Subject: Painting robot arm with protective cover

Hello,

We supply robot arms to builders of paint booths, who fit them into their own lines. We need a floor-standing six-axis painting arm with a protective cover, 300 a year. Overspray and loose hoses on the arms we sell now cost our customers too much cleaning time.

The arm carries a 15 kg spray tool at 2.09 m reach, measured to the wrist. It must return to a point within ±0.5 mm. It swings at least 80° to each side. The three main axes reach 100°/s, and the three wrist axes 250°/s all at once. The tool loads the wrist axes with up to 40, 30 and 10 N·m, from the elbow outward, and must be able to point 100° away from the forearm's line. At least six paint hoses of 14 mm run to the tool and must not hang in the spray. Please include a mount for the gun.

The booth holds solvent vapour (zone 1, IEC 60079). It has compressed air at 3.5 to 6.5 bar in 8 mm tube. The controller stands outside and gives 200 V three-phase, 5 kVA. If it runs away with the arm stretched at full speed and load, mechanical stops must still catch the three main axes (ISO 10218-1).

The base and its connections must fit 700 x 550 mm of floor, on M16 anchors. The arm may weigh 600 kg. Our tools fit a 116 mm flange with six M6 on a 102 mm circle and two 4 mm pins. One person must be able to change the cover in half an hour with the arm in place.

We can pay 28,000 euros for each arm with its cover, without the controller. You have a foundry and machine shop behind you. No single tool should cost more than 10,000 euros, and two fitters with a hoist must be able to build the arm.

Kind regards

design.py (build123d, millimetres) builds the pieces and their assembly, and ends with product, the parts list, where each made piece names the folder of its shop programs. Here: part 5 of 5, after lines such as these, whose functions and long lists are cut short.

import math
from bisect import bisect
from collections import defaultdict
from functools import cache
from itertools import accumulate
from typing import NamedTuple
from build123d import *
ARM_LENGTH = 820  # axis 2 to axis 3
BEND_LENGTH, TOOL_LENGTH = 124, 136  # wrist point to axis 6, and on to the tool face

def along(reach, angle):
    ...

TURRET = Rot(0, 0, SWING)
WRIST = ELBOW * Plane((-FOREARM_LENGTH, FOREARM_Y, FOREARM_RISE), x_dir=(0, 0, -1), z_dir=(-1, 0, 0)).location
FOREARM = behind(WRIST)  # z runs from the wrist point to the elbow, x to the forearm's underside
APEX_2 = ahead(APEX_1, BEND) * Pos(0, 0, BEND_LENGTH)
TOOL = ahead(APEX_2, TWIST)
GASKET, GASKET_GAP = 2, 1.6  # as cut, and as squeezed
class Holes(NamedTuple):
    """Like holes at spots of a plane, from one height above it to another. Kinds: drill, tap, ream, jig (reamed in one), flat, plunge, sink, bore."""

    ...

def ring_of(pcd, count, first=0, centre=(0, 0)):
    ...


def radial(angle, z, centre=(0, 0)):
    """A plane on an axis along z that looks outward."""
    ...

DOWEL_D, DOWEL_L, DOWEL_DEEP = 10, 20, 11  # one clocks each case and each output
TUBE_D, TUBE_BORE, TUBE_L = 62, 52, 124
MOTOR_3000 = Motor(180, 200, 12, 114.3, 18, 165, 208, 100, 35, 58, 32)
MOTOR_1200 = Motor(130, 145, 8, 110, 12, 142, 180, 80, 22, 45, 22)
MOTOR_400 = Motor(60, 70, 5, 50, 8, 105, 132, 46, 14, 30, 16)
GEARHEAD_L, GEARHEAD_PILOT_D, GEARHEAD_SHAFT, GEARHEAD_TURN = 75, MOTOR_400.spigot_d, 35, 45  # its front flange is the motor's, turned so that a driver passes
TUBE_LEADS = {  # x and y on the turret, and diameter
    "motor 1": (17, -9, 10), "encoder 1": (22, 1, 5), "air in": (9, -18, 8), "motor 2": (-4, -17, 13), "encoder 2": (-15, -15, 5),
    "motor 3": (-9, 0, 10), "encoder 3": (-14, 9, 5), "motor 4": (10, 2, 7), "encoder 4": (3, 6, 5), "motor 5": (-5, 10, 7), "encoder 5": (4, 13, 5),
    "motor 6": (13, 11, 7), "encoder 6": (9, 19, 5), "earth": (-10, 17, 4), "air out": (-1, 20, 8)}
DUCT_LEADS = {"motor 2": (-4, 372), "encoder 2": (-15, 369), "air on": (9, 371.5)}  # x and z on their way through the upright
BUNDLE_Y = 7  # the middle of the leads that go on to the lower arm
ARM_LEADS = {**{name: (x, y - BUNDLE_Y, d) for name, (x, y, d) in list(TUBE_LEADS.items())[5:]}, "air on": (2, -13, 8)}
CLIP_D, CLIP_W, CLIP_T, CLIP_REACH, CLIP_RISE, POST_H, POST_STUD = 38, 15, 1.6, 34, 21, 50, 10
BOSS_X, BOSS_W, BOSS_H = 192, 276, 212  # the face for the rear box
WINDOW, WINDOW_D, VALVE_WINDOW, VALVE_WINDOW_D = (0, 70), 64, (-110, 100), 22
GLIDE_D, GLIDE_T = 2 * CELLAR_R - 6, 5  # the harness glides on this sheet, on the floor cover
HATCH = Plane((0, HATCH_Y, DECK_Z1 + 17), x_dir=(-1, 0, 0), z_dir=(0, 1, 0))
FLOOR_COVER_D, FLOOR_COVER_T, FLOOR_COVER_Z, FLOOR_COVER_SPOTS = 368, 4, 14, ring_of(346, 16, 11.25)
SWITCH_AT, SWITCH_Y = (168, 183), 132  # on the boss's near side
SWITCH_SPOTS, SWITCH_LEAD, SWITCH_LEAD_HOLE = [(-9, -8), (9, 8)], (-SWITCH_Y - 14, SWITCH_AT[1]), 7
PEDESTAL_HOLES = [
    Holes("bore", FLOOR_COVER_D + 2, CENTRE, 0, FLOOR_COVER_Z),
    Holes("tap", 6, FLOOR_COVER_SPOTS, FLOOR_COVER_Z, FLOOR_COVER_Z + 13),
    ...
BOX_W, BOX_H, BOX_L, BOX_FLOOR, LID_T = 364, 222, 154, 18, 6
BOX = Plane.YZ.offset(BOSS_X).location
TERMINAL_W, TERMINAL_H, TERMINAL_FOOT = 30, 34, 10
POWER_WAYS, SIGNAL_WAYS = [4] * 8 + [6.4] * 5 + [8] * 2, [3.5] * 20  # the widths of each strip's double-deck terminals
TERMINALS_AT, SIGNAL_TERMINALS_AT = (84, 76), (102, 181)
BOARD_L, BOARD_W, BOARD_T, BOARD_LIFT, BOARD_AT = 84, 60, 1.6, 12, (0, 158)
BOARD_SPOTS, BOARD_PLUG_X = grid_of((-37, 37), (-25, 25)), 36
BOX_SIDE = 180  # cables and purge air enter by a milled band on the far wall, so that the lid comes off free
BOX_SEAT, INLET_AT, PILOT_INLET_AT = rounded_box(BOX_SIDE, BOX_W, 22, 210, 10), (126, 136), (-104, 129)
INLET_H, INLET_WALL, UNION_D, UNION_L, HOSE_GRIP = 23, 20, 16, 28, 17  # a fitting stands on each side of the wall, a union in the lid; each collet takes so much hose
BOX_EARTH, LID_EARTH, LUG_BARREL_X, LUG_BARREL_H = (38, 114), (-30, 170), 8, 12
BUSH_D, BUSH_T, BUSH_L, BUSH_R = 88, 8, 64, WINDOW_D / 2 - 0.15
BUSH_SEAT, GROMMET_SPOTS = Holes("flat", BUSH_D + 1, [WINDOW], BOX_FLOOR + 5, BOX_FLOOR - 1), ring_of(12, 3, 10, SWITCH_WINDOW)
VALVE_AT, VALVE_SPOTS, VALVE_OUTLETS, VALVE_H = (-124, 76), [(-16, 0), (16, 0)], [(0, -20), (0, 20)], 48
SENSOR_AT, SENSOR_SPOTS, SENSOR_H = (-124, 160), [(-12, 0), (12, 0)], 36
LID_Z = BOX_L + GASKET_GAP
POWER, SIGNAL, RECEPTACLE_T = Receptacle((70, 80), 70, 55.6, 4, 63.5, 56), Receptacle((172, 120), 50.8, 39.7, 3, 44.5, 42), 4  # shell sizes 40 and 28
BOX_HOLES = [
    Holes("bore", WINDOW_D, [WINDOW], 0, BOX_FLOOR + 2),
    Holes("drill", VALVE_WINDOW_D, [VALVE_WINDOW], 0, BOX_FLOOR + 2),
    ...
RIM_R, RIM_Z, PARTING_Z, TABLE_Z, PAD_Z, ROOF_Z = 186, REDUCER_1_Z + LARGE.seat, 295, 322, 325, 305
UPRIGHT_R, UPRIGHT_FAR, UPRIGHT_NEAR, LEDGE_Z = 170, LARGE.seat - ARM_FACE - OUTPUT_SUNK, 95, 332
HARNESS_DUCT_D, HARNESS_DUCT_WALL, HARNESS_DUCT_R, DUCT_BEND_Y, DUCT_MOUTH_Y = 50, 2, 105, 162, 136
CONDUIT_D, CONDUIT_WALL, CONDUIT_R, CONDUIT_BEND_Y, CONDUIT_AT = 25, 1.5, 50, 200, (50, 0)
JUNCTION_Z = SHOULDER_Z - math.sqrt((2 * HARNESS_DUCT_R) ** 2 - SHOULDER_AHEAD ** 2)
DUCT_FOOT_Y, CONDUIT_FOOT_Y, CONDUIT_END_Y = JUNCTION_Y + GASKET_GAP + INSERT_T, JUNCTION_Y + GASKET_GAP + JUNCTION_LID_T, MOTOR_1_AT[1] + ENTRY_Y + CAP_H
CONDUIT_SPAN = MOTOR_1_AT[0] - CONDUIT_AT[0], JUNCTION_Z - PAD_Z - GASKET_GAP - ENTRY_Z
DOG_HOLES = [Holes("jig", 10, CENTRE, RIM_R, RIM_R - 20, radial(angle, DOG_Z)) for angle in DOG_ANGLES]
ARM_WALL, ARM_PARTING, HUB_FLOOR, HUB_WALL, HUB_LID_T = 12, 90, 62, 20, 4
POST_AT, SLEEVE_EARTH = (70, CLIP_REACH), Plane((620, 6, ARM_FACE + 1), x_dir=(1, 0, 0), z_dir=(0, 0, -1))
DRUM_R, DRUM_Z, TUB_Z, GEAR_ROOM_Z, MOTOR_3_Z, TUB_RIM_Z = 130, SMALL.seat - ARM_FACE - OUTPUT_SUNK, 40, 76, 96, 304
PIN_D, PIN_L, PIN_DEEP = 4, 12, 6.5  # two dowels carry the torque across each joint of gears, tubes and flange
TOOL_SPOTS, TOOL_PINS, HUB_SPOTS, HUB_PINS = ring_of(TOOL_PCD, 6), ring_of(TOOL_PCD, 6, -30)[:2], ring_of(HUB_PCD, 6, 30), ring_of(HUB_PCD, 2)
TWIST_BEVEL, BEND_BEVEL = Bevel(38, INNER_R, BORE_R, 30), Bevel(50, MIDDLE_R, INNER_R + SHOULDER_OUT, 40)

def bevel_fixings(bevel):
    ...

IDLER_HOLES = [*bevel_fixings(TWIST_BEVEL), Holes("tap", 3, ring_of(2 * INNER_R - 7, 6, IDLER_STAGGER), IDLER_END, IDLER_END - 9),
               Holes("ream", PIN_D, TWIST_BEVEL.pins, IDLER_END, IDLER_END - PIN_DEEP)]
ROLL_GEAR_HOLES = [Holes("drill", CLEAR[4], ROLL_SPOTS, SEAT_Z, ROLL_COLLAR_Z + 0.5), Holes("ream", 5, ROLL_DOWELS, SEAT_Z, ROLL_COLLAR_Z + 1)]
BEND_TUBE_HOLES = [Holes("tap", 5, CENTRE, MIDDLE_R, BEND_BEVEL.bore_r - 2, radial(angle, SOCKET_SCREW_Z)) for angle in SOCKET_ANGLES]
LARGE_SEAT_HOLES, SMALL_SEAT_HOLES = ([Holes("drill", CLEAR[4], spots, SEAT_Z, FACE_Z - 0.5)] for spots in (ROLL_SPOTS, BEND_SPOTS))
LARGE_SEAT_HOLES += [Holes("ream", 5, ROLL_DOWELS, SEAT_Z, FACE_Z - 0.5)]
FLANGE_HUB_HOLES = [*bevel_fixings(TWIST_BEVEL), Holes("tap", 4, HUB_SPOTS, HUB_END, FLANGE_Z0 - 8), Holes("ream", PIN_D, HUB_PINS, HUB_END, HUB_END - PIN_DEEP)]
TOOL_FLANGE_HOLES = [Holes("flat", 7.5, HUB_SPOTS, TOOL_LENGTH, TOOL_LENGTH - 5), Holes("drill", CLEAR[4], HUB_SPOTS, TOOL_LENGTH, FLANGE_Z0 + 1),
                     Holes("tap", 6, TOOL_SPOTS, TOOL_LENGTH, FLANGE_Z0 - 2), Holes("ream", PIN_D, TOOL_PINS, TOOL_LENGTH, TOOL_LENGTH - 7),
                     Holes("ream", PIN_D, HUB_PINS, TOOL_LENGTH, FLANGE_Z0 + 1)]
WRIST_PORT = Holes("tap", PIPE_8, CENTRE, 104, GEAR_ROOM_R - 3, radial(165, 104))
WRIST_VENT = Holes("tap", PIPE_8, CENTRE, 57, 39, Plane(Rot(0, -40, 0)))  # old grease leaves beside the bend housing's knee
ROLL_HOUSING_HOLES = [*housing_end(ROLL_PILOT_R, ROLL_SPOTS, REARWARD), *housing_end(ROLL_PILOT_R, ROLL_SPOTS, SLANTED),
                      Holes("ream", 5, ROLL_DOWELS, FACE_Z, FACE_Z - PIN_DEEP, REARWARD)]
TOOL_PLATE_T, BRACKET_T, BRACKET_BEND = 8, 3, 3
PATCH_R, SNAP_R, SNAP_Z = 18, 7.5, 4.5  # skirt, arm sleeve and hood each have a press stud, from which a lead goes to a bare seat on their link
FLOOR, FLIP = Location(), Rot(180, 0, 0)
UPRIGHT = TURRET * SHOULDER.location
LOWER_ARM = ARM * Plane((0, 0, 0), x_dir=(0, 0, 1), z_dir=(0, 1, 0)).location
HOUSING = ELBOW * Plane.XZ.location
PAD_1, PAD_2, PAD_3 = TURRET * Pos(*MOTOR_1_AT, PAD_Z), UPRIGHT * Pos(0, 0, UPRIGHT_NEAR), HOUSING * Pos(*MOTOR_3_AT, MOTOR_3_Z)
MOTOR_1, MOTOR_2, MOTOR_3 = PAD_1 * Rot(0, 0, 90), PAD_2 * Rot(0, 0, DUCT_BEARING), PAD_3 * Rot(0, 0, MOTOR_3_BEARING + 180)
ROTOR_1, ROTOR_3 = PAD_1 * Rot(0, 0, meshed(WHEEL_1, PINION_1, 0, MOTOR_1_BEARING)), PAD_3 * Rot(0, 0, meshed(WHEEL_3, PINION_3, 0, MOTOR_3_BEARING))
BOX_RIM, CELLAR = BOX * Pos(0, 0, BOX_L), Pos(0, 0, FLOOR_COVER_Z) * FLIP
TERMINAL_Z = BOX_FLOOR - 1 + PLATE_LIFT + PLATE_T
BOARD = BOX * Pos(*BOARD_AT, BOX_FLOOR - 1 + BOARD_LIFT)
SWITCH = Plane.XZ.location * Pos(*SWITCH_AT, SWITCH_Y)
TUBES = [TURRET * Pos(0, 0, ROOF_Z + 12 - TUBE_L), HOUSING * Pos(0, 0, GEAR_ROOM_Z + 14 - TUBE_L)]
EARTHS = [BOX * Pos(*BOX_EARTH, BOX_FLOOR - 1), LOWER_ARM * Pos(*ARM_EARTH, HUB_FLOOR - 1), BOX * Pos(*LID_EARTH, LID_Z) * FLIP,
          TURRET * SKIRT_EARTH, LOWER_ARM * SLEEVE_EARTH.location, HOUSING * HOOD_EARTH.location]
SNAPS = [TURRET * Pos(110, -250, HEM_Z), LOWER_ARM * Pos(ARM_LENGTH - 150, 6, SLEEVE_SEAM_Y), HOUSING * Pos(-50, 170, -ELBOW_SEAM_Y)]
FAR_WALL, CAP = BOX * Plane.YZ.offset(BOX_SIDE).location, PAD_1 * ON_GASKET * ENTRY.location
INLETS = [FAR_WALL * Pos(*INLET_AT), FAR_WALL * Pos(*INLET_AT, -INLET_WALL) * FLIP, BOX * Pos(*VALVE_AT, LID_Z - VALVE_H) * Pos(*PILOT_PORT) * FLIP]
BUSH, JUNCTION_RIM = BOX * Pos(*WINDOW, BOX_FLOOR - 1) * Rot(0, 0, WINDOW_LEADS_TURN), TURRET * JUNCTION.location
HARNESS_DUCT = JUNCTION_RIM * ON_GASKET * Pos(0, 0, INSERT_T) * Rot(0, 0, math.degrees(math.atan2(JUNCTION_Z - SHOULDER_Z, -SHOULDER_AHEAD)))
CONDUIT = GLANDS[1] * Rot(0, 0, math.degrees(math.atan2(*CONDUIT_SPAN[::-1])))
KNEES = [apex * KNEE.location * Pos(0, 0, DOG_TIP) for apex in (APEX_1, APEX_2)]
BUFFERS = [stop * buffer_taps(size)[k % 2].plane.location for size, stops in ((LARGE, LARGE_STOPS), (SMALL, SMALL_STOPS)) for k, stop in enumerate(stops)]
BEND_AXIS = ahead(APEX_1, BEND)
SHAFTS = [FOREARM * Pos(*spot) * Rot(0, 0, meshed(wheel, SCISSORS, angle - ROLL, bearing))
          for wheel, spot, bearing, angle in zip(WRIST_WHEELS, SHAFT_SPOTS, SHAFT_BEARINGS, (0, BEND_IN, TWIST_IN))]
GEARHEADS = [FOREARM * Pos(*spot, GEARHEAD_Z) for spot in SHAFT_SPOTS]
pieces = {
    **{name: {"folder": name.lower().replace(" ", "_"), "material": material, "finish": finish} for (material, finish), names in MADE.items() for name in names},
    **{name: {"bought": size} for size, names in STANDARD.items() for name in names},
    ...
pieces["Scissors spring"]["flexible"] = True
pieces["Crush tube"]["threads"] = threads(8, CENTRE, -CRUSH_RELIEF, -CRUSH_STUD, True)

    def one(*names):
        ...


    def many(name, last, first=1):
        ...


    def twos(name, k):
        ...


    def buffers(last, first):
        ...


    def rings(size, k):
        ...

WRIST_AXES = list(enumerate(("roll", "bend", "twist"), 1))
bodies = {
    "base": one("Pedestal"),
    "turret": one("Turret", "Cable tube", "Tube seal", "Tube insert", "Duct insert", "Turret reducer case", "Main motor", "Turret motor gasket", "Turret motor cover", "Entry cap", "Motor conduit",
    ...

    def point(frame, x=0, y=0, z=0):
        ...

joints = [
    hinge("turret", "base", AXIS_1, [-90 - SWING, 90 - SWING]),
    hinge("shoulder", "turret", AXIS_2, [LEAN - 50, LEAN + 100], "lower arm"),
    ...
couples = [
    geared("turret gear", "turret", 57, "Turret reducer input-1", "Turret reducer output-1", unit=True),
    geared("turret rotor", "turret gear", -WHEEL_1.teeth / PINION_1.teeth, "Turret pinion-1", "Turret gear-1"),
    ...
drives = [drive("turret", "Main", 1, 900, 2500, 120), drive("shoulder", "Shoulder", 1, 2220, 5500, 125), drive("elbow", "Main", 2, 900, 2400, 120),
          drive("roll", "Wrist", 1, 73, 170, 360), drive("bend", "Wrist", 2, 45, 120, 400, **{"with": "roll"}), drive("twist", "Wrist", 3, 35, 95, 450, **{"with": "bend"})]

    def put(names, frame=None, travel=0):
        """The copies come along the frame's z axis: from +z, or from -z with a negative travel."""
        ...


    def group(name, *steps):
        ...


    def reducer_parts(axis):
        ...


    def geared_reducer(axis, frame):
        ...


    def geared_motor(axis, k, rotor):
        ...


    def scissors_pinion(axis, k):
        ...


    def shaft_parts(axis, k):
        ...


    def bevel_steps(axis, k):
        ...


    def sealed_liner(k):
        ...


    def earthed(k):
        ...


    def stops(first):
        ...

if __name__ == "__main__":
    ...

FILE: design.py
    # Metal faces that close a grease room or a purged room get sealing compound as they are bolted up. Leads and hoses are laid before their inserts and lids.
    base_steps = [
        put(one("Pedestal")), put(one("Stop pin", "Output dowel"), FLOOR, 110),
        put(one("Grease nipple"), HATCH.location, 60), geared_reducer("Turret", FLOOR),
        *(group(f"stop {k}", put([stop]), *(put([copy], BUFFERS[k - 1], 30) for copy in buffers(k, k)))
          for k, stop in enumerate(many("Large stop block", 4) + many("Small stop block", 2), 1)),
        *(group(f"tube {k}", put([f"Cable tube-{k}"]), put([f"Tube seal-{k}"], place, -20)) for k, place in enumerate(TUBES, 1)),
        group("turret", put(one("Turret")), *(put([f"Switch dog-{k}"], TURRET * holes.plane.location, 40) for k, holes in enumerate(DOG_HOLES, 1)),
              put(one("Grease plug"), UPRIGHT, -40), *earthed(4), put(["@tube 1"], FLOOR, -120), put(one("Case dowel"), FLOOR, -60),
              put(["@Turret reducer"], FLOOR, -140), put(many("Turret bolt", 12) + many("Large stop sleeve", 4), FLOOR, -110),
              *(put([stop], FLOOR, -60) for stop in stops(1)), put(many("Large stop bolt", 4), FLOOR, -110)),
        put(["@turret"], FLOOR, 120), put(many("Deck bolt", 12), FLOOR, -190), put(one("Stop hatch"), HATCH.location, 60), put(many("Stop hatch screw", 2), HATCH.location, 60),
        put(many("Box dowel", 2), BOX, 40), put(one("Rear box"), BOX, 100), put(many("Box bolt", 4), BOX, 200),
        put(many("Switch grommet", 4) + one("Earth lug", "Window bush"), BOX, 220), put(["Earth screw-1", "Tube insert-2"], BOX, 160),
        put(one("Insert clamp"), BOX, 160), put(many("Insert clamp screw", 2), BOX, 160),
        put(many("Plate standoff", 4) + many("Board standoff", 4), BOX, 160), put(one("Terminal plate", "Battery board"), BOX, 140),
        put(many("Terminal plate screw", 4) + many("Board screw", 4), BOX, 140), put(one("Terminal block", "Signal terminal block"), BOX, 110),
        put(many("Terminal block screw", 4), BOX, 110), put(["Air inlet-2"], INLETS[1], 30), put(one("Base connector", "Signal connector", "Air inlet"), FAR_WALL, 80),
        put(many("Base connector screw", 4) + many("Signal connector screw", 4), FAR_WALL, 80),
        put(one("Overrun switch", "Switch head"), SWITCH, 120), put(many("Switch screw", 2), SWITCH, 120),
        group("floor", put(one("Floor cover")), put(one("Cellar liner"), FLOOR, 20)),
        put(one("Floor gasket"), CELLAR, 30), put(["@floor"], CELLAR, 30), put(many("Floor cover screw", 16), CELLAR, 40)]
    arm_steps = [
        {"put": one("Tube insert"), "path": [[0, 0, 42], point(TURRET, y=240)]},
        geared_motor("Turret", 1, ROTOR_1), put(["@Turret motor"], FLOOR, 470), put(many("Turret motor screw", 4), FLOOR, 440),
        put(one("Turret motor gasket"), FLOOR, 420), put(one("Turret motor cover"), FLOOR, 420), put(many("Turret cover screw", 4), FLOOR, 440),
        group("entry cap", put(one("Entry cap")), put(one("Motor gland", "Gland seal"), CAP, 20)), put(["@entry cap"], CAP, 100), put(many("Entry cap screw", 4), CAP, 100),
        put(["Case dowel-2"], UPRIGHT, -280), put(reducer_parts("Shoulder"), UPRIGHT, -320), put(many("Shoulder bolt", 12) + many("Large stop sleeve", 8, 5), UPRIGHT, -280),
        *(put([stop], UPRIGHT, -240) for stop in stops(3)), put(many("Large stop bolt", 8, 5), UPRIGHT, -280),
        put(many("Grease plug", 3, 2), UPRIGHT, 120), put(one("Shoulder motor", "Shoulder rotor"), UPRIGHT, 170), put(many("Shoulder motor screw", 4), UPRIGHT, 250),
        put(one("Shoulder motor gasket"), UPRIGHT, 230), put(one("Shoulder motor cover"), UPRIGHT, 230), put(many("Shoulder cover screw", 7), UPRIGHT, 260),
        group("lower arm", put(one("Lower arm")), put(many("Stop pin", 3, 2) + many("Output dowel", 3, 2), LOWER_ARM, -50),
              put(["Earth lug-2"], LOWER_ARM, 100), put(["Earth screw-2", "Clip post-1"], LOWER_ARM, 110), *earthed(5)),
        put(["@lower arm"], LOWER_ARM, 200), put(many("Lower hub bolt", 12), LOWER_ARM, 200),
        geared_reducer("Elbow", HOUSING), geared_motor("Elbow", 2, ROTOR_3),
        group("elbow", put(one("Elbow housing")), put(["@tube 2"], HOUSING, -100), put(["Case dowel-3"], HOUSING, -80), put(["@Elbow reducer"], HOUSING, -130),
              *earthed(6), put(many("Elbow bolt", 8) + many("Small stop sleeve", 4), HOUSING, -100),
              *(put([stop], HOUSING, -60) for stop in stops(5)), put(many("Small stop bolt", 4), HOUSING, -100),
              put(many("Grease plug", 5, 4), HOUSING, 230), put(["@Elbow motor"], HOUSING, 270), put(many("Elbow motor screw", 4), HOUSING, 240)),
        put(["@elbow"], HOUSING, 60), put(many("Upper hub bolt", 12), LOWER_ARM, 140), put(one("Elbow insert"), HOUSING, 240)]
    forearm_steps = [
        *(step for k, axis in WRIST_AXES for step in scissors_pinion(axis, k) + shaft_parts(axis, k)),
        group("shafts", put(one("Bearing plate")), put(one("Wrist dowel"), FOREARM, 60), put(one("Hose sleeve"), FOREARM, 140), put(one("Bore seal"), FOREARM, -90),
              put(one("Guide plate"), FOREARM, 20), put(many("Guide plate screw", 3), FOREARM, 30),
              *(step for k, axis in WRIST_AXES for step in (
                  put([f"@{axis} quill"], FOREARM, -130), put([f"@{axis} pinion"], FOREARM, -160), put([f"Drive shaft-{k}"], FOREARM, 820),
                  put([f"Shaft pin-{k}"], SHAFTS[k - 1] * radial(90, 0).location, 30)))),
        # Each tube is straightened on its pinion to 0.2 at its free end. Each gearhead is turned to its jaws and pushed home by itself.
        group("forearm", put(one("Forearm")), {"put": one("Window trim"), "in_place": "wound"}, put(["@shafts"], FOREARM, -810), put(many("Bearing plate screw", 11), FOREARM, -140),
              *(put([f"@{axis} hub"], FOREARM, 90) for _, axis in WRIST_AXES), put(one("Bulkhead"), FOREARM, 40), put(one("Root dowel"), FOREARM, 40),
              *(step for k, axis in WRIST_AXES for step in (
                  put([f"@{axis} gearhead"], FOREARM, 140), put(many("Gearhead screw", 4 * k, 4 * k - 3), FOREARM, 100))),
              *(put([f"Wrist motor-{k}", f"Wrist rotor-{k}"], FOREARM, 190) for k, _ in WRIST_AXES), put(many("Wrist motor screw", 12), FOREARM, 160)),
        put(["@forearm"], FOREARM, -240), *(put([bolt], FOREARM, -60) for bolt in many("Root bolt", 10))]
    wrist_steps = [
        group("twist input", put(one("Twist gear")), put(rings("Small", 1), WRIST, 20)),
        group("input gears", put(one("Bend gear")), put(rings("Middle", 1), WRIST, 20), put(one("Large seat ring"), WRIST, 30), put(["@twist input"], WRIST, 140),
              *bevel_steps("Bend", 1), *bevel_steps("Twist", 1)),
        group("idler", put(one("Idler tube")), put(rings("Small", 2), BEND_AXIS, -20)),
        group("bend retainer", put(one("Bend retainer")), put(one("Bend seal"), BEND_AXIS, 20)),
        group("middle gears", put(one("Bend tube")), put(["@bend retainer"], BEND_AXIS, -30), put(rings("Middle", 2), BEND_AXIS, -20),
              put(["Large seat ring-2"], BEND_AXIS, -30), put(["@idler"], BEND_AXIS, -40), *bevel_steps("Bend", 2), *bevel_steps("Twist", 2), *bevel_steps("Twist", 3)),
        group("nose", put(one("Wrist nose")), put(one("Twist seal"), TOOL, 20)),
        group("output gear", put(one("Flange hub")), put(rings("Small", 3), TOOL, -20), put(one("Small seat ring"), TOOL, -30), *bevel_steps("Twist", 4),
              put(["@nose"], TOOL, 80), put(many("Flange dowel", 2), TOOL, 20)),
        group("roll retainer", put(one("Roll retainer")), put(one("Roll seal"), WRIST, 20)),
        group("roll gear", put(one("Roll gear")), put(rings("Large", 1), WRIST, 20), put(many("Roll dowel", 2), WRIST, 20)),
        sealed_liner(1), sealed_liner(2),
        group("wrist", put(one("Input flange")), put(["Grease plug-6"], FOREARM * WRIST_PORT.plane.location, 30), put(["@roll gear"], WRIST, 80),
              put(["@roll retainer"], WRIST, 30), put(many("Roll retainer screw", 8), WRIST, 40), put(one("Middle bearing shim"), WRIST, 30), put(["@input gears"], WRIST, 150),
              put(["@liner 1"], WRIST, 40), put(one("Roll housing"), WRIST, 110), put(many("Roll gear screw", 6), WRIST, -160), put(one("Roll liner screw"), KNEES[0], 60)),
        put(["@wrist"], WRIST, 110), put(many("Wrist screw", 11), WRIST, 300),
        put(["@middle gears"], BEND_AXIS, 50), put(many("Bend retainer screw", 6), BEND_AXIS, 80),
        put(["@liner 2"], BEND_AXIS, 40), put(one("Bend housing"), BEND_AXIS, 120), put(["Grease plug-7"], APEX_2 * WRIST_VENT.plane.location, 30), put(one("Bend liner screw"), KNEES[1], 40),
        *(put([f"Bend housing screw-{k}"], BEND_AXIS * holes.plane.location, 40) for k, holes in enumerate(BEND_TUBE_HOLES, 1)),
        put(["@output gear"], TOOL, 50), put(many("Wrist nose screw", 6), TOOL, 100), put(one("Tool flange"), TOOL, 20), put(many("Flange screw", 6), TOOL, 30)]
    closing_steps = [
        put(one("Elbow cover gasket"), HOUSING, 30), put(one("Elbow cover"), HOUSING, 30), put(many("Elbow cover screw", 8), HOUSING, 70),
        put(one("Harness clip"), LOWER_ARM, 100), put(one("Harness clip screw"), LOWER_ARM, 60),
        group("harness duct", put(one("Harness duct")), put(one("Junction lid"), JUNCTION_RIM, -20), put(one("Duct insert"), JUNCTION_RIM, -20), put(["Motor gland-2", "Gland seal-2"], JUNCTION_RIM, 40),
              *(put(one(name), JUNCTION_RIM, -40) for name in ("Shoulder lid", "Duct seal", "Duct bush"))),
        put(one("Shoulder lid gasket", "Elbow lid gasket", "Junction gasket"), LOWER_ARM, 170), put(["@harness duct"], LOWER_ARM, 170), put(one("Elbow lid"), LOWER_ARM, 30),
        put(many("Hub lid screw", 24) + many("Junction lid screw", 4), LOWER_ARM, 270), put(one("Motor conduit"), JUNCTION_RIM, 140),
        group("terminal lid", put(one("Terminal lid")), put(["Earth lug-3"], BOX, -20), put(["Earth screw-3"], BOX, -30)),
        group("valve lid", put(one("Valve lid")), put(one("Master valve", "Pressure switch"), BOX, -30), put(many("Valve screw", 4) + one("Pilot union"), BOX, 40),
              put(["Pilot union nut-1", "Air inlet-3"], BOX, -60)),
        put(one("Terminal gasket", "Valve gasket"), BOX, 30), put(["@valve lid"], BOX, 90), put(["@terminal lid"], BOX, 40),
        put(many("Box lid screw", 14), BOX, 40),
        *(put(many(name, 6)[side::2], FLOOR, 70) for name in ("Floor washer", "Floor bolt") for side in (0, 1))]
    jacket_steps = [  # each section is sewn first, then wrapped round and closed by its strip and band
        *({"put": one(name), "in_place": "tied"} for name in (
            "Hem band", "Hem panel", "Skirt", "Top band", "Closure strip", "Upper strip", "Hem tab", "Hem flap", "Pleat tape", "Pleat leaf", "Waist pleat", "Arm sleeve", "Sleeve gusset", "Sleeve strip",
            "Elbow band", "Hood gusset", "Hood", "Forearm sleeve", "Forearm strip", "Wrist sleeve", "Cuff")),
        {"put": many("Jacket snap", 3), "in_place": "tied"},
        group("tool", put(one("Tool plate")), put(one("Tool bracket") + many("Tool dowel", 2), TOOL, -20), put(many("Bracket screw", 2), TOOL, -110)),
        put(["@tool"], TOOL, 110), put(many("Tool plate screw", 3), TOOL, 30)]

    # ------------------------------------------------------------ harness and purge air
    def via(body, frame, *spots):
        return [(body, Vector(point(frame, *spot))) for spot in spots]

    def within(frame, at):
        return tuple((frame.inverse() * Pos(at)).position)

    def beside(route, *offset):
        """A route that starts so far from another on the turret's axes, and keeps its place in the bundle round every corner."""
        legs = [(b[1] - a[1]).normalized() for a, b in zip(route, route[1:])]
        out = [(route[0][0], route[0][1] + Vector(point(TURRET, *offset)))]
        for (body, corner), arrive, leave in zip(route[1:], legs, legs[1:] + legs[-1:]):
            out.append((body, out[-1][1] + arrive * ((corner - out[-1][1]).dot(arrive + leave) / arrive.dot(arrive + leave))))
        return out

    def cable(d, route, finish):
        """Straight runs between the route's corners, and bends of 3.2 diameters' radius."""
        radius, legs = 3.2 * d, [(b[1] - a[1]).normalized() for a, b in zip(route, route[1:])]
        through = [(*route[0], legs[0])]
        for (body, corner), arrive, leave in zip(route[1:], legs, legs[1:]):
            cos, sin = along(1, arrive.get_angle(leave) / 2)
            through += [(body, corner, arrive)] if sin < 0.01 else [
                (body, corner - arrive * (radius * sin / cos), arrive),
                (body, corner + (leave - arrive).normalized() * (radius / cos - radius), (arrive + leave).normalized()),
                (body, corner + leave * (radius * sin / cos), leave)]
        through.append((*route[-1], legs[-1]))
        return {"d": d, "finish": finish, "through": [[body, [round(v, 2) for v in at], [round(v, 4) for v in heading]] for body, at, heading in through]}

    def round_bend(frame, x, z, r, start, end):
        """Corners that follow a tube's bend about (x, z) of its frame, from one angle to another."""
        step = 22.5
        return via("turret", frame, *((x - u, 0, z + v) for u, v in (along(r / along(1, step / 2)[0], start + step * (k + 0.5)) for k in range(round((end - start) / step)))))

    STRIP_X, STRIP_Z, STRIP_TOP = TERMINALS_AT[0] - TERMINAL_W / 2, TERMINAL_Z + TERMINAL_H / 2, TERMINAL_Z + TERMINAL_H
    SIGNAL_X, SIGNAL_Y = SIGNAL_TERMINALS_AT
    LANDINGS = {  # each lead's terminals, along the power strip and above its middle
        "motor 6": (-34, -10), "motor 4": (-23, -10), "motor 5": (-13, 10), "motor 1": (1, -7), "motor 3": (18, 0), "earth": (28, 10), "motor 2": (32, -10)}
    ENCODER_LANDINGS = {f"encoder {k}": SIGNAL_X - 20 + 8 * place for place, k in enumerate((3, 2, 5, 4, 6, 1))}
    ARM_RUN_Z, LOOP_Z = HUB_FLOOR - 1 + POST_H + CLIP_T - CLIP_RISE, FLOOR_COVER_Z - GASKET_GAP + GLIDE_T + TUBE_BORE / 2 - 1
    AIR, EARTH, MOTOR_LEAD, SAFE_LEAD = "blue plastic", "yellow rubber", "orange rubber", "#5aa0dc rubber"
    # Axis 1 winds and unwinds a loose turn that lies on the cellar's liner, between two inserts: 850 of free lead, 105 degrees a metre. Axis 2 twists the leads
    # between the duct's insert and the clip in the hub: 550, 135 degrees a metre. Axis 3 twists them over the rest of the lower arm: 900, 95 degrees a metre.
    # All are screened, torsion-rated robot cables, good for 180, and are greased where they move. A borescope sees the loop through the air window.
    CELLAR_LOOP = (via("turret", FLOOR, (0, 0, ROOF_Z)) + via("base", FLOOR, *((x, y, LOOP_Z) for x, y in ((0, 0), (-108, -30), (-80, 88))), (42, 100, LOOP_Z), (64, 0, WINDOW[1]))
                   + via("base", BUSH, (0, 0, BUSH_T)))
    UP_THE_ARM = (via("turret", TURRET, (0, BUNDLE_Y, ROOF_Z), (0, BUNDLE_Y, JUNCTION_Z)) + round_bend(HARNESS_DUCT, HARNESS_DUCT_R, DUCT_BEND_Y - DUCT_FOOT_Y, HARNESS_DUCT_R, 0, 180)
                  + via("lower arm", LOWER_ARM, *((x, y, ARM_RUN_Z) for x, y in ((0, 0), (POST_AT[0] + 35, 0), (540, 0), (706, 48), (ARM_LENGTH, 0))))
                  + via("forearm", HOUSING, (0, 0, MOTOR_3_Z)))
    CONDUIT_RISE = CONDUIT_BEND_Y - CONDUIT_FOOT_Y
    UP_THE_CONDUIT = (via("turret", CONDUIT, (0, 0, -30)) + round_bend(CONDUIT, CONDUIT_R, CONDUIT_RISE, CONDUIT_R, 0, 90)
                      + round_bend(CONDUIT, math.hypot(*CONDUIT_SPAN) - CONDUIT_R, CONDUIT_RISE, CONDUIT_R, 90, 180) + via("turret", CAP, (0, 0, 12)))
    CONDUIT_LEADS = {"motor 1": (3, 0, 2.5), "encoder 1": (4, 0, -6), "air in": (-6, 0, 0)}  # their places in the entry cap

    def landing(name, x):
        return x, TERMINALS_AT[1] + LANDINGS[name][0], STRIP_Z + LANDINGS[name][1]

    def to_terminals(name, x, y):
        """From a place in the window: power leads to the side of their strip, and intrinsically safe ones over it to the top of theirs."""
        if name == "air in":
            return [(x, y, INLET_AT[1]), (STRIP_X, *INLET_AT), within(BOX, point(INLETS[1], z=INLET_H - HOSE_GRIP))]
        if name == "air out":
            return [(x, y, LID_Z - 9), (SIGNAL_X + 45, SIGNAL_Y + 6, LID_Z - 9)]
        if name in LANDINGS:
            return [(x, y, landing(name, x)[2]), landing(name, STRIP_X)]
        way_in, over = (ENCODER_LANDINGS[name], SIGNAL_Y), STRIP_TOP + 24 - (x + y - WINDOW[1]) / 4
        return [(x, y, over), (*way_in, over), (*way_in, STRIP_TOP)]

    def from_box(name):
        """From the rear box round the cellar and up the turret's tube, to its insert."""
        *route, (_, mouth) = beside(CELLAR_LOOP, *TUBE_LEADS[name][:2])
        return (route + via("base", BOX, *to_terminals(name, *within(BOX, mouth)[:2])))[::-1]

    def to_motor_1(name, *ends):
        route = beside(UP_THE_CONDUIT[::-1], *CONDUIT_LEADS[name])[::-1]
        return via("turret", TURRET, (*TUBE_LEADS[name][:2], route[0][1].Z - 10 * (name == "encoder 1"))) + route + via("turret", MOTOR_1, *ends)

    def in_duct(name, *ys):
        x, z = DUCT_LEADS[name]
        return via("turret", TURRET, *((x, y, z) for y in ys))

    def up_the_arm(name):
        return beside(UP_THE_ARM, *ARM_LEADS[name][:2])[1:]

    def up_to(route, frame, z):
        """The route with its last point moved to a height on the frame's axes."""
        *before, (body, end) = route
        return before + via(body, frame, (*within(frame, end)[:2], z))

    def to_motor(kind, k):
        name, n = f"{kind} {k}", kind == "encoder"
        if k == 1:
            return to_motor_1(name, MOTOR_1200.sockets[n])
        if k == 2:
            mouth = MOTOR_3000.sockets[n]
            return (via("turret", TURRET, (*TUBE_LEADS[name][:2], DUCT_LEADS[name][1])) + in_duct(name, -UPRIGHT_NEAR - mouth[2]) + via("turret", MOTOR_2, mouth))
        if k == 3:
            mouth = MOTOR_1200.sockets[n]
            return up_to(up_the_arm(name), HOUSING, MOTOR_3_Z + mouth[2]) + via("forearm", MOTOR_3, mouth)
        x, y, z = MOTOR_400.sockets[n]
        plug = via("forearm", GEARHEADS[k - 4], *((x, y, GEARHEAD_L + z + out) for out in (45, 0)))
        return up_to(up_the_arm(name), HOUSING, within(HOUSING, plug[0][1])[2]) + plug

    def switch_pair(k, *start):
        """From the valve room through the cellar and a grommet of its own to the intrinsically safe strip."""
        hole, grommet, way_in = ring_of(12, 3, 10, VALVE_WINDOW)[k], GROMMET_SPOTS[k], (SIGNAL_X - 31, SIGNAL_Y - 8 + 8 * k)
        over = STRIP_TOP + 17 + 6 * k
        return cable(5, via("base", BOX, *start, (*hole, start[-1][2]), (*hole, -104), (*grommet, -74), (*grommet, over), (*way_in, over), (*way_in, STRIP_TOP)), SAFE_LEAD)

    def jacket_lead(k, body):
        return cable(2.5, via(body, EARTHS[k + 3], BARREL_TOP, (LUG_BARREL_X, 0, 23)) + via(body, SNAPS[k], (-SNAP_R - 8, 0, SNAP_Z), (-SNAP_R, 0, SNAP_Z)), EARTH)

    FLOW_SWITCH = VALVE_AT[0] + 14, VALVE_AT[1] - 26
    BARREL_TOP = (LUG_BARREL_X, 0, LUG_BARREL_H)
    # Supply, from the controller's cabinet, which holds the breaker and the fuses. Through the base connector to the grey strip, live only once the purge is proved:
    #   200 V three-phase, 5 kVA, one servo amplifier a motor: axis 2 19 A (56 peak) and earth on the 80 A contacts, axes 1 and 3 8 A (24 peak) on the
    #   46 A contacts, wrist 3 x 2.8 A (9 peak, but only 7.6 for the roll motor) on the 13 A contacts
    #   24 V 4 A for the six spring-applied brakes, and for the six thermal protectors in series on an input of the controller
    # Through the signal connector to the blue strip, all intrinsically safe (Ex ia), in light blue leads of their own:
    #   5 V for each of the six encoders through its barrier, and 3.6 V 1 mA from the battery board, which keeps their turns while the controller is off
    #   8.2 V 8 mA for the overrun, pressure and flow switches, each from an isolating switch amplifier. Only the amplifiers' relays, in the cabinet,
    #   lie in the 24 V stop circuit with the stop buttons; it drops the contactors and the brakes. The flow switch starts the purge timer.
    # Each motor has a power lead (phases, earth, brake pair, protector pair) and an encoder lead, each with its own keyed plug.
    # Turret and elbow housing are earthed through their motors' bare flanges; base, terminal lid and lower arm each have a lead and a screw for it.
    # The wrist carries no current; its charge drains through bare joint faces and preloaded bearings in conductive grease.
    cables = [
        *(cable(TUBE_LEADS[name][2], via("base", BOX, (BOX_SIDE - 16, POWER.at[0] + 0.55 * y, POWER.at[1] + z), landing(name, STRIP_X + TERMINAL_W)), EARTH if name == "earth" else MOTOR_LEAD)
          for name, (y, z) in LANDINGS.items()),
        cable(7, via("base", BOX, (BOX_SIDE - 16, *SIGNAL.at), *((SIGNAL_X + 30, SIGNAL.at[0], z) for z in (SIGNAL.at[1], STRIP_TOP))), SAFE_LEAD),
        *(cable(TUBE_LEADS[f"{kind} {k}"][2], from_box(f"{kind} {k}") + to_motor(kind, k), finish)
          for k in range(1, 7) for kind, finish in (("motor", MOTOR_LEAD), ("encoder", SAFE_LEAD))),
        cable(5, via("base", BOARD, (BOARD_PLUG_X, 0, BOARD_T))
              + via("base", BOX, (BOARD_PLUG_X, BOARD_AT[1], STRIP_Z + 6), (SIGNAL_X - sum(SIGNAL_WAYS) / 2, SIGNAL_Y, STRIP_Z + 6)), SAFE_LEAD),  # battery
        switch_pair(1, *((*SWITCH_LEAD, z) for z in (SWITCH_AT[0] + 17 - BOSS_X, 45))),
        switch_pair(0, *((*SENSOR_AT, z) for z in (LID_Z - SENSOR_H, 40))),
        switch_pair(2, *((*FLOW_SWITCH, z) for z in (LID_Z - VALVE_H, 42))),
        cable(4, via("base", EARTHS[0], BARREL_TOP) + via("base", BOX, (BOX_EARTH[0] + LUG_BARREL_X, BOX_EARTH[1], STRIP_TOP + 14),
                                                         *((*landing("earth", TERMINALS_AT[0] - 8)[:2], z) for z in (STRIP_TOP + 14, STRIP_TOP))), EARTH),
        cable(4, via("base", EARTHS[2], BARREL_TOP, (LUG_BARREL_X, 0, 26))  # long enough to lay the lid aside
              + via("base", BOX, (-42, 32, LID_Z - 26), *((*landing("earth", TERMINALS_AT[0])[:2], z) for z in (LID_Z - 26, STRIP_TOP))), EARTH),
        cable(4, from_box("earth") + up_the_arm("earth")[:-4] + via("lower arm", EARTHS[1], (60, 0, 30), (LUG_BARREL_X, 0, 30), BARREL_TOP), EARTH),
        *(jacket_lead(k, body) for k, body in enumerate(("turret", "lower arm", "forearm"))),
        # Purge air, which the pressure unit supplied with the robot lets down from 3.5 to 6.5 bar to about 0.2, crosses each room in turn, from one end to the other.
        # The first hose ends at the foot of motor case 1; the air rises past brake and encoder, and goes by conduit and junction room into the foot of motor case 2.
        cable(8, from_box("air in") + to_motor_1("air in", *((x, y, MOTOR_1200.length - 5) for x, y in ((62, 20), (24, 54), (-50, 50))), (-50, 50, 26)), AIR),
        # The second takes it from under that case's dome to the top of the elbow housing; it comes back down the lower arm and the harness duct.
        cable(8, via("turret", PAD_2, (70, 60, MOTOR_3000.length - 6)) + in_duct("air on", 6 - UPRIGHT_NEAR - MOTOR_3000.length, -20)
              + via("turret", JUNCTION_RIM, (*ARM_LEADS["air on"][:2], -12)) + up_to(up_the_arm("air on"), HOUSING, MOTOR_3_Z + MOTOR_1200.length)[1:], AIR),
        # The third takes it from the duct's foot to the terminal room's top far corner; it passes the strips, the air window and the cellar, and leaves by the master valve.
        cable(8, from_box("air out") + up_the_arm("air out")[:1] + via("turret", JUNCTION_RIM, (*ARM_LEADS["air out"][:2], 30)), AIR),
        cable(8, via("base", BOX, *((*PILOT_INLET_AT, z) for z in (LID_Z + LID_T - UNION_L + HOSE_GRIP, LID_Z - VALVE_H - 52)))
              + via("base", INLETS[2], (0, 0, 52), (0, 0, INLET_H - HOSE_GRIP)), AIR)]  # shuts the master valve

    def dowel_pairs(sets, position):
        """Two round dowels go in together only if their holes stand closely."""
        pairs = [holes for holes in sets if holes.kind == "ream" and len(holes.spots) == 2 and holes.d <= DOWEL_D]
        return {"features": [{"at": point(holes.plane.location, x, y, (holes.start + holes.end) / 2), "d": holes.d, "position": position}
                             for holes in pairs for x, y in holes.spots]}

    DOWELLED = {
        0.025: {"Pedestal": PEDESTAL_HOLES, "Rear box": BOX_HOLES,
                "Roll gear": ROLL_GEAR_HOLES, "Large seat ring": LARGE_SEAT_HOLES, "Roll housing": ROLL_HOUSING_HOLES},
        0.02: {"Bend gear": bevel_fixings(BEND_BEVEL), "Bend bevel": [BEND_BEVEL.pin_holes], "Bend tube": bevel_fixings(BEND_BEVEL),
               "Twist gear": bevel_fixings(TWIST_BEVEL), "Twist bevel": [TWIST_BEVEL.pin_holes], "Idler tube": IDLER_HOLES,
               "Flange hub": FLANGE_HUB_HOLES, "Tool flange": TOOL_FLANGE_HOLES, "Tool plate": [Holes("ream", PIN_D, TOOL_PINS, TOOL_PLATE_T, 0)]}}

    product = {
        "name": "Six-axis paint robot with fabric jacket",
        "yearly": 300,
        "pieces": pieces,
        "bodies": bodies,

        "joins": [[copy, host, "press"] for host, pressed in {
            "Pedestal-1": one("Stop pin", "Output dowel") + many("Box dowel", 2), "Turret-1": one("Cable tube") + many("Switch dog", 2) + many("Case dowel", 2),
            "Cable tube-1": one("Tube insert"), "Cable tube-2": one("Elbow insert"), "Rear box-1": many("Switch grommet", 4),
            "Window bush-1": ["Tube insert-2"], "Junction lid-1": one("Duct insert"), "Harness duct-1": one("Duct seal"), "Motor conduit-1": many("Gland seal", 2),
            "Lower arm-1": many("Stop pin", 3, 2) + many("Output dowel", 3, 2), "Elbow housing-1": ["Cable tube-2", "Case dowel-3"], "Bulkhead-1": one("Root dowel"),
            "Bearing plate-1": one("Wrist dowel", "Roll quill", "Bend quill", "Twist quill"), "Roll gear-1": many("Roll dowel", 2),
            "Bend gear-1": twos("Bend bevel dowel", 1), "Bend tube-1": twos("Bend bevel dowel", 2), "Twist gear-1": twos("Twist bevel dowel", 1),
            "Idler tube-1": many("Twist bevel dowel", 6, 3), "Flange hub-1": twos("Twist bevel dowel", 4) + many("Flange dowel", 2), "Tool plate-1": many("Tool dowel", 2),
            **{f"{axis.title()} quill-1": [f"Needle bearing-{k}"] for k, axis in WRIST_AXES},
            **{f"Drive shaft-{k}": [f"{axis.title()} pinion-1", f"Shaft pin-{k}"] for k, axis in WRIST_AXES},
            **{f"Scissors gear-{k}": [f"Scissors pin-{2 * k}"] for k, _ in WRIST_AXES},
            **{f"{axis.title()} pinion-1": [f"Scissors pin-{2 * k - 1}"] for k, axis in WRIST_AXES}}.items() for copy in pressed]
        + [[f"Shaft hub-{k}", f"Drive shaft-{k}", "clamp"] for k, _ in WRIST_AXES]
        + [[f"Crush cap-{k}", f"Crush tube-{k}", "glue"] for k in range(1, 7)]
        + [[*one("Harness duct", "Junction lid"), "solder"]]  # silver brazed by torch, in a jig that puts the duct's mouth on axis 2
        + [[*one("Duct bush", "Harness duct"), "glue"], [*one("Cellar liner", "Floor cover"), "rests"]]
        + [[snap, cloth, "sew"] for snap, cloth in zip(many("Jacket snap", 3), one("Hem panel", "Sleeve gusset", "Hood gusset"))]
        + [[*one(panel, on), "sew"] for panel, on in (("Hem panel", "Skirt"), ("Top band", "Skirt"), ("Closure strip", "Skirt"), ("Hem tab", "Skirt"),
                                                      ("Sleeve gusset", "Arm sleeve"), ("Hood gusset", "Hood"), ("Forearm sleeve", "Hood"),
                                                      ("Wrist sleeve", "Forearm sleeve"), ("Cuff", "Wrist sleeve"), ("Hem flap", "Skirt"),
                                                      ("Pleat tape", "Skirt"), ("Pleat leaf", "Pleat tape"), ("Waist pleat", "Pleat leaf"), ("Arm sleeve", "Waist pleat"),
                                                      ("Upper strip", "Skirt"), ("Sleeve strip", "Arm sleeve"), ("Forearm strip", "Forearm sleeve"),
                                                      ("Hem panel", "Hem band"), ("Hood gusset", "Elbow band"))]
        + [[*one(panel, on), "tie"] for panel, on in (("Hem band", "Turret"), ("Elbow band", "Elbow housing"))],
        "joints": joints,
        "couples": couples,
        "drives": drives,
        "tools": [{"on": "Tool flange-1", "at": point(TOOL, z=TOOL_LENGTH), "payload_kg": 15}],
        "slings": [["Skirt-1", "turret", "lower arm"], ["Wrist sleeve-1", "forearm", "bend housing"]],
        "cables": cables,
        "order": base_steps + arm_steps + forearm_steps + wrist_steps + closing_steps + jacket_steps,
        "show": [{"move": {"turret": -50, "shoulder": 12, "elbow": -45, "roll": 30, "bend": -20, "twist": 40}, "seconds": 1.5},
                 {"move": {"turret": 42, "roll": 0, "bend": 0, "twist": -40}, "seconds": 1.5},
                 {"move": {"shoulder": 22, "elbow": -42}, "seconds": 0.5},
                 {"move": {"turret": -50, "roll": 30, "bend": -20, "twist": 40}, "seconds": 1.5},
                 {"move": {"turret": 0, "shoulder": 0, "elbow": 0, "roll": 0, "bend": 0, "twist": 0}, "seconds": 1.2}],
        "stands": False,
        "part_of": "paint booth",
        "mounted": one("Pedestal"),
        "tolerances": {name: dowel_pairs(sets, position) for position, named in DOWELLED.items() for name, sets in named.items()},
        "spec": {"grams": 540000, "volts": 200, "watts": 5000, "mates": [["Tool flange-1", "PCD 102"]]},
    }
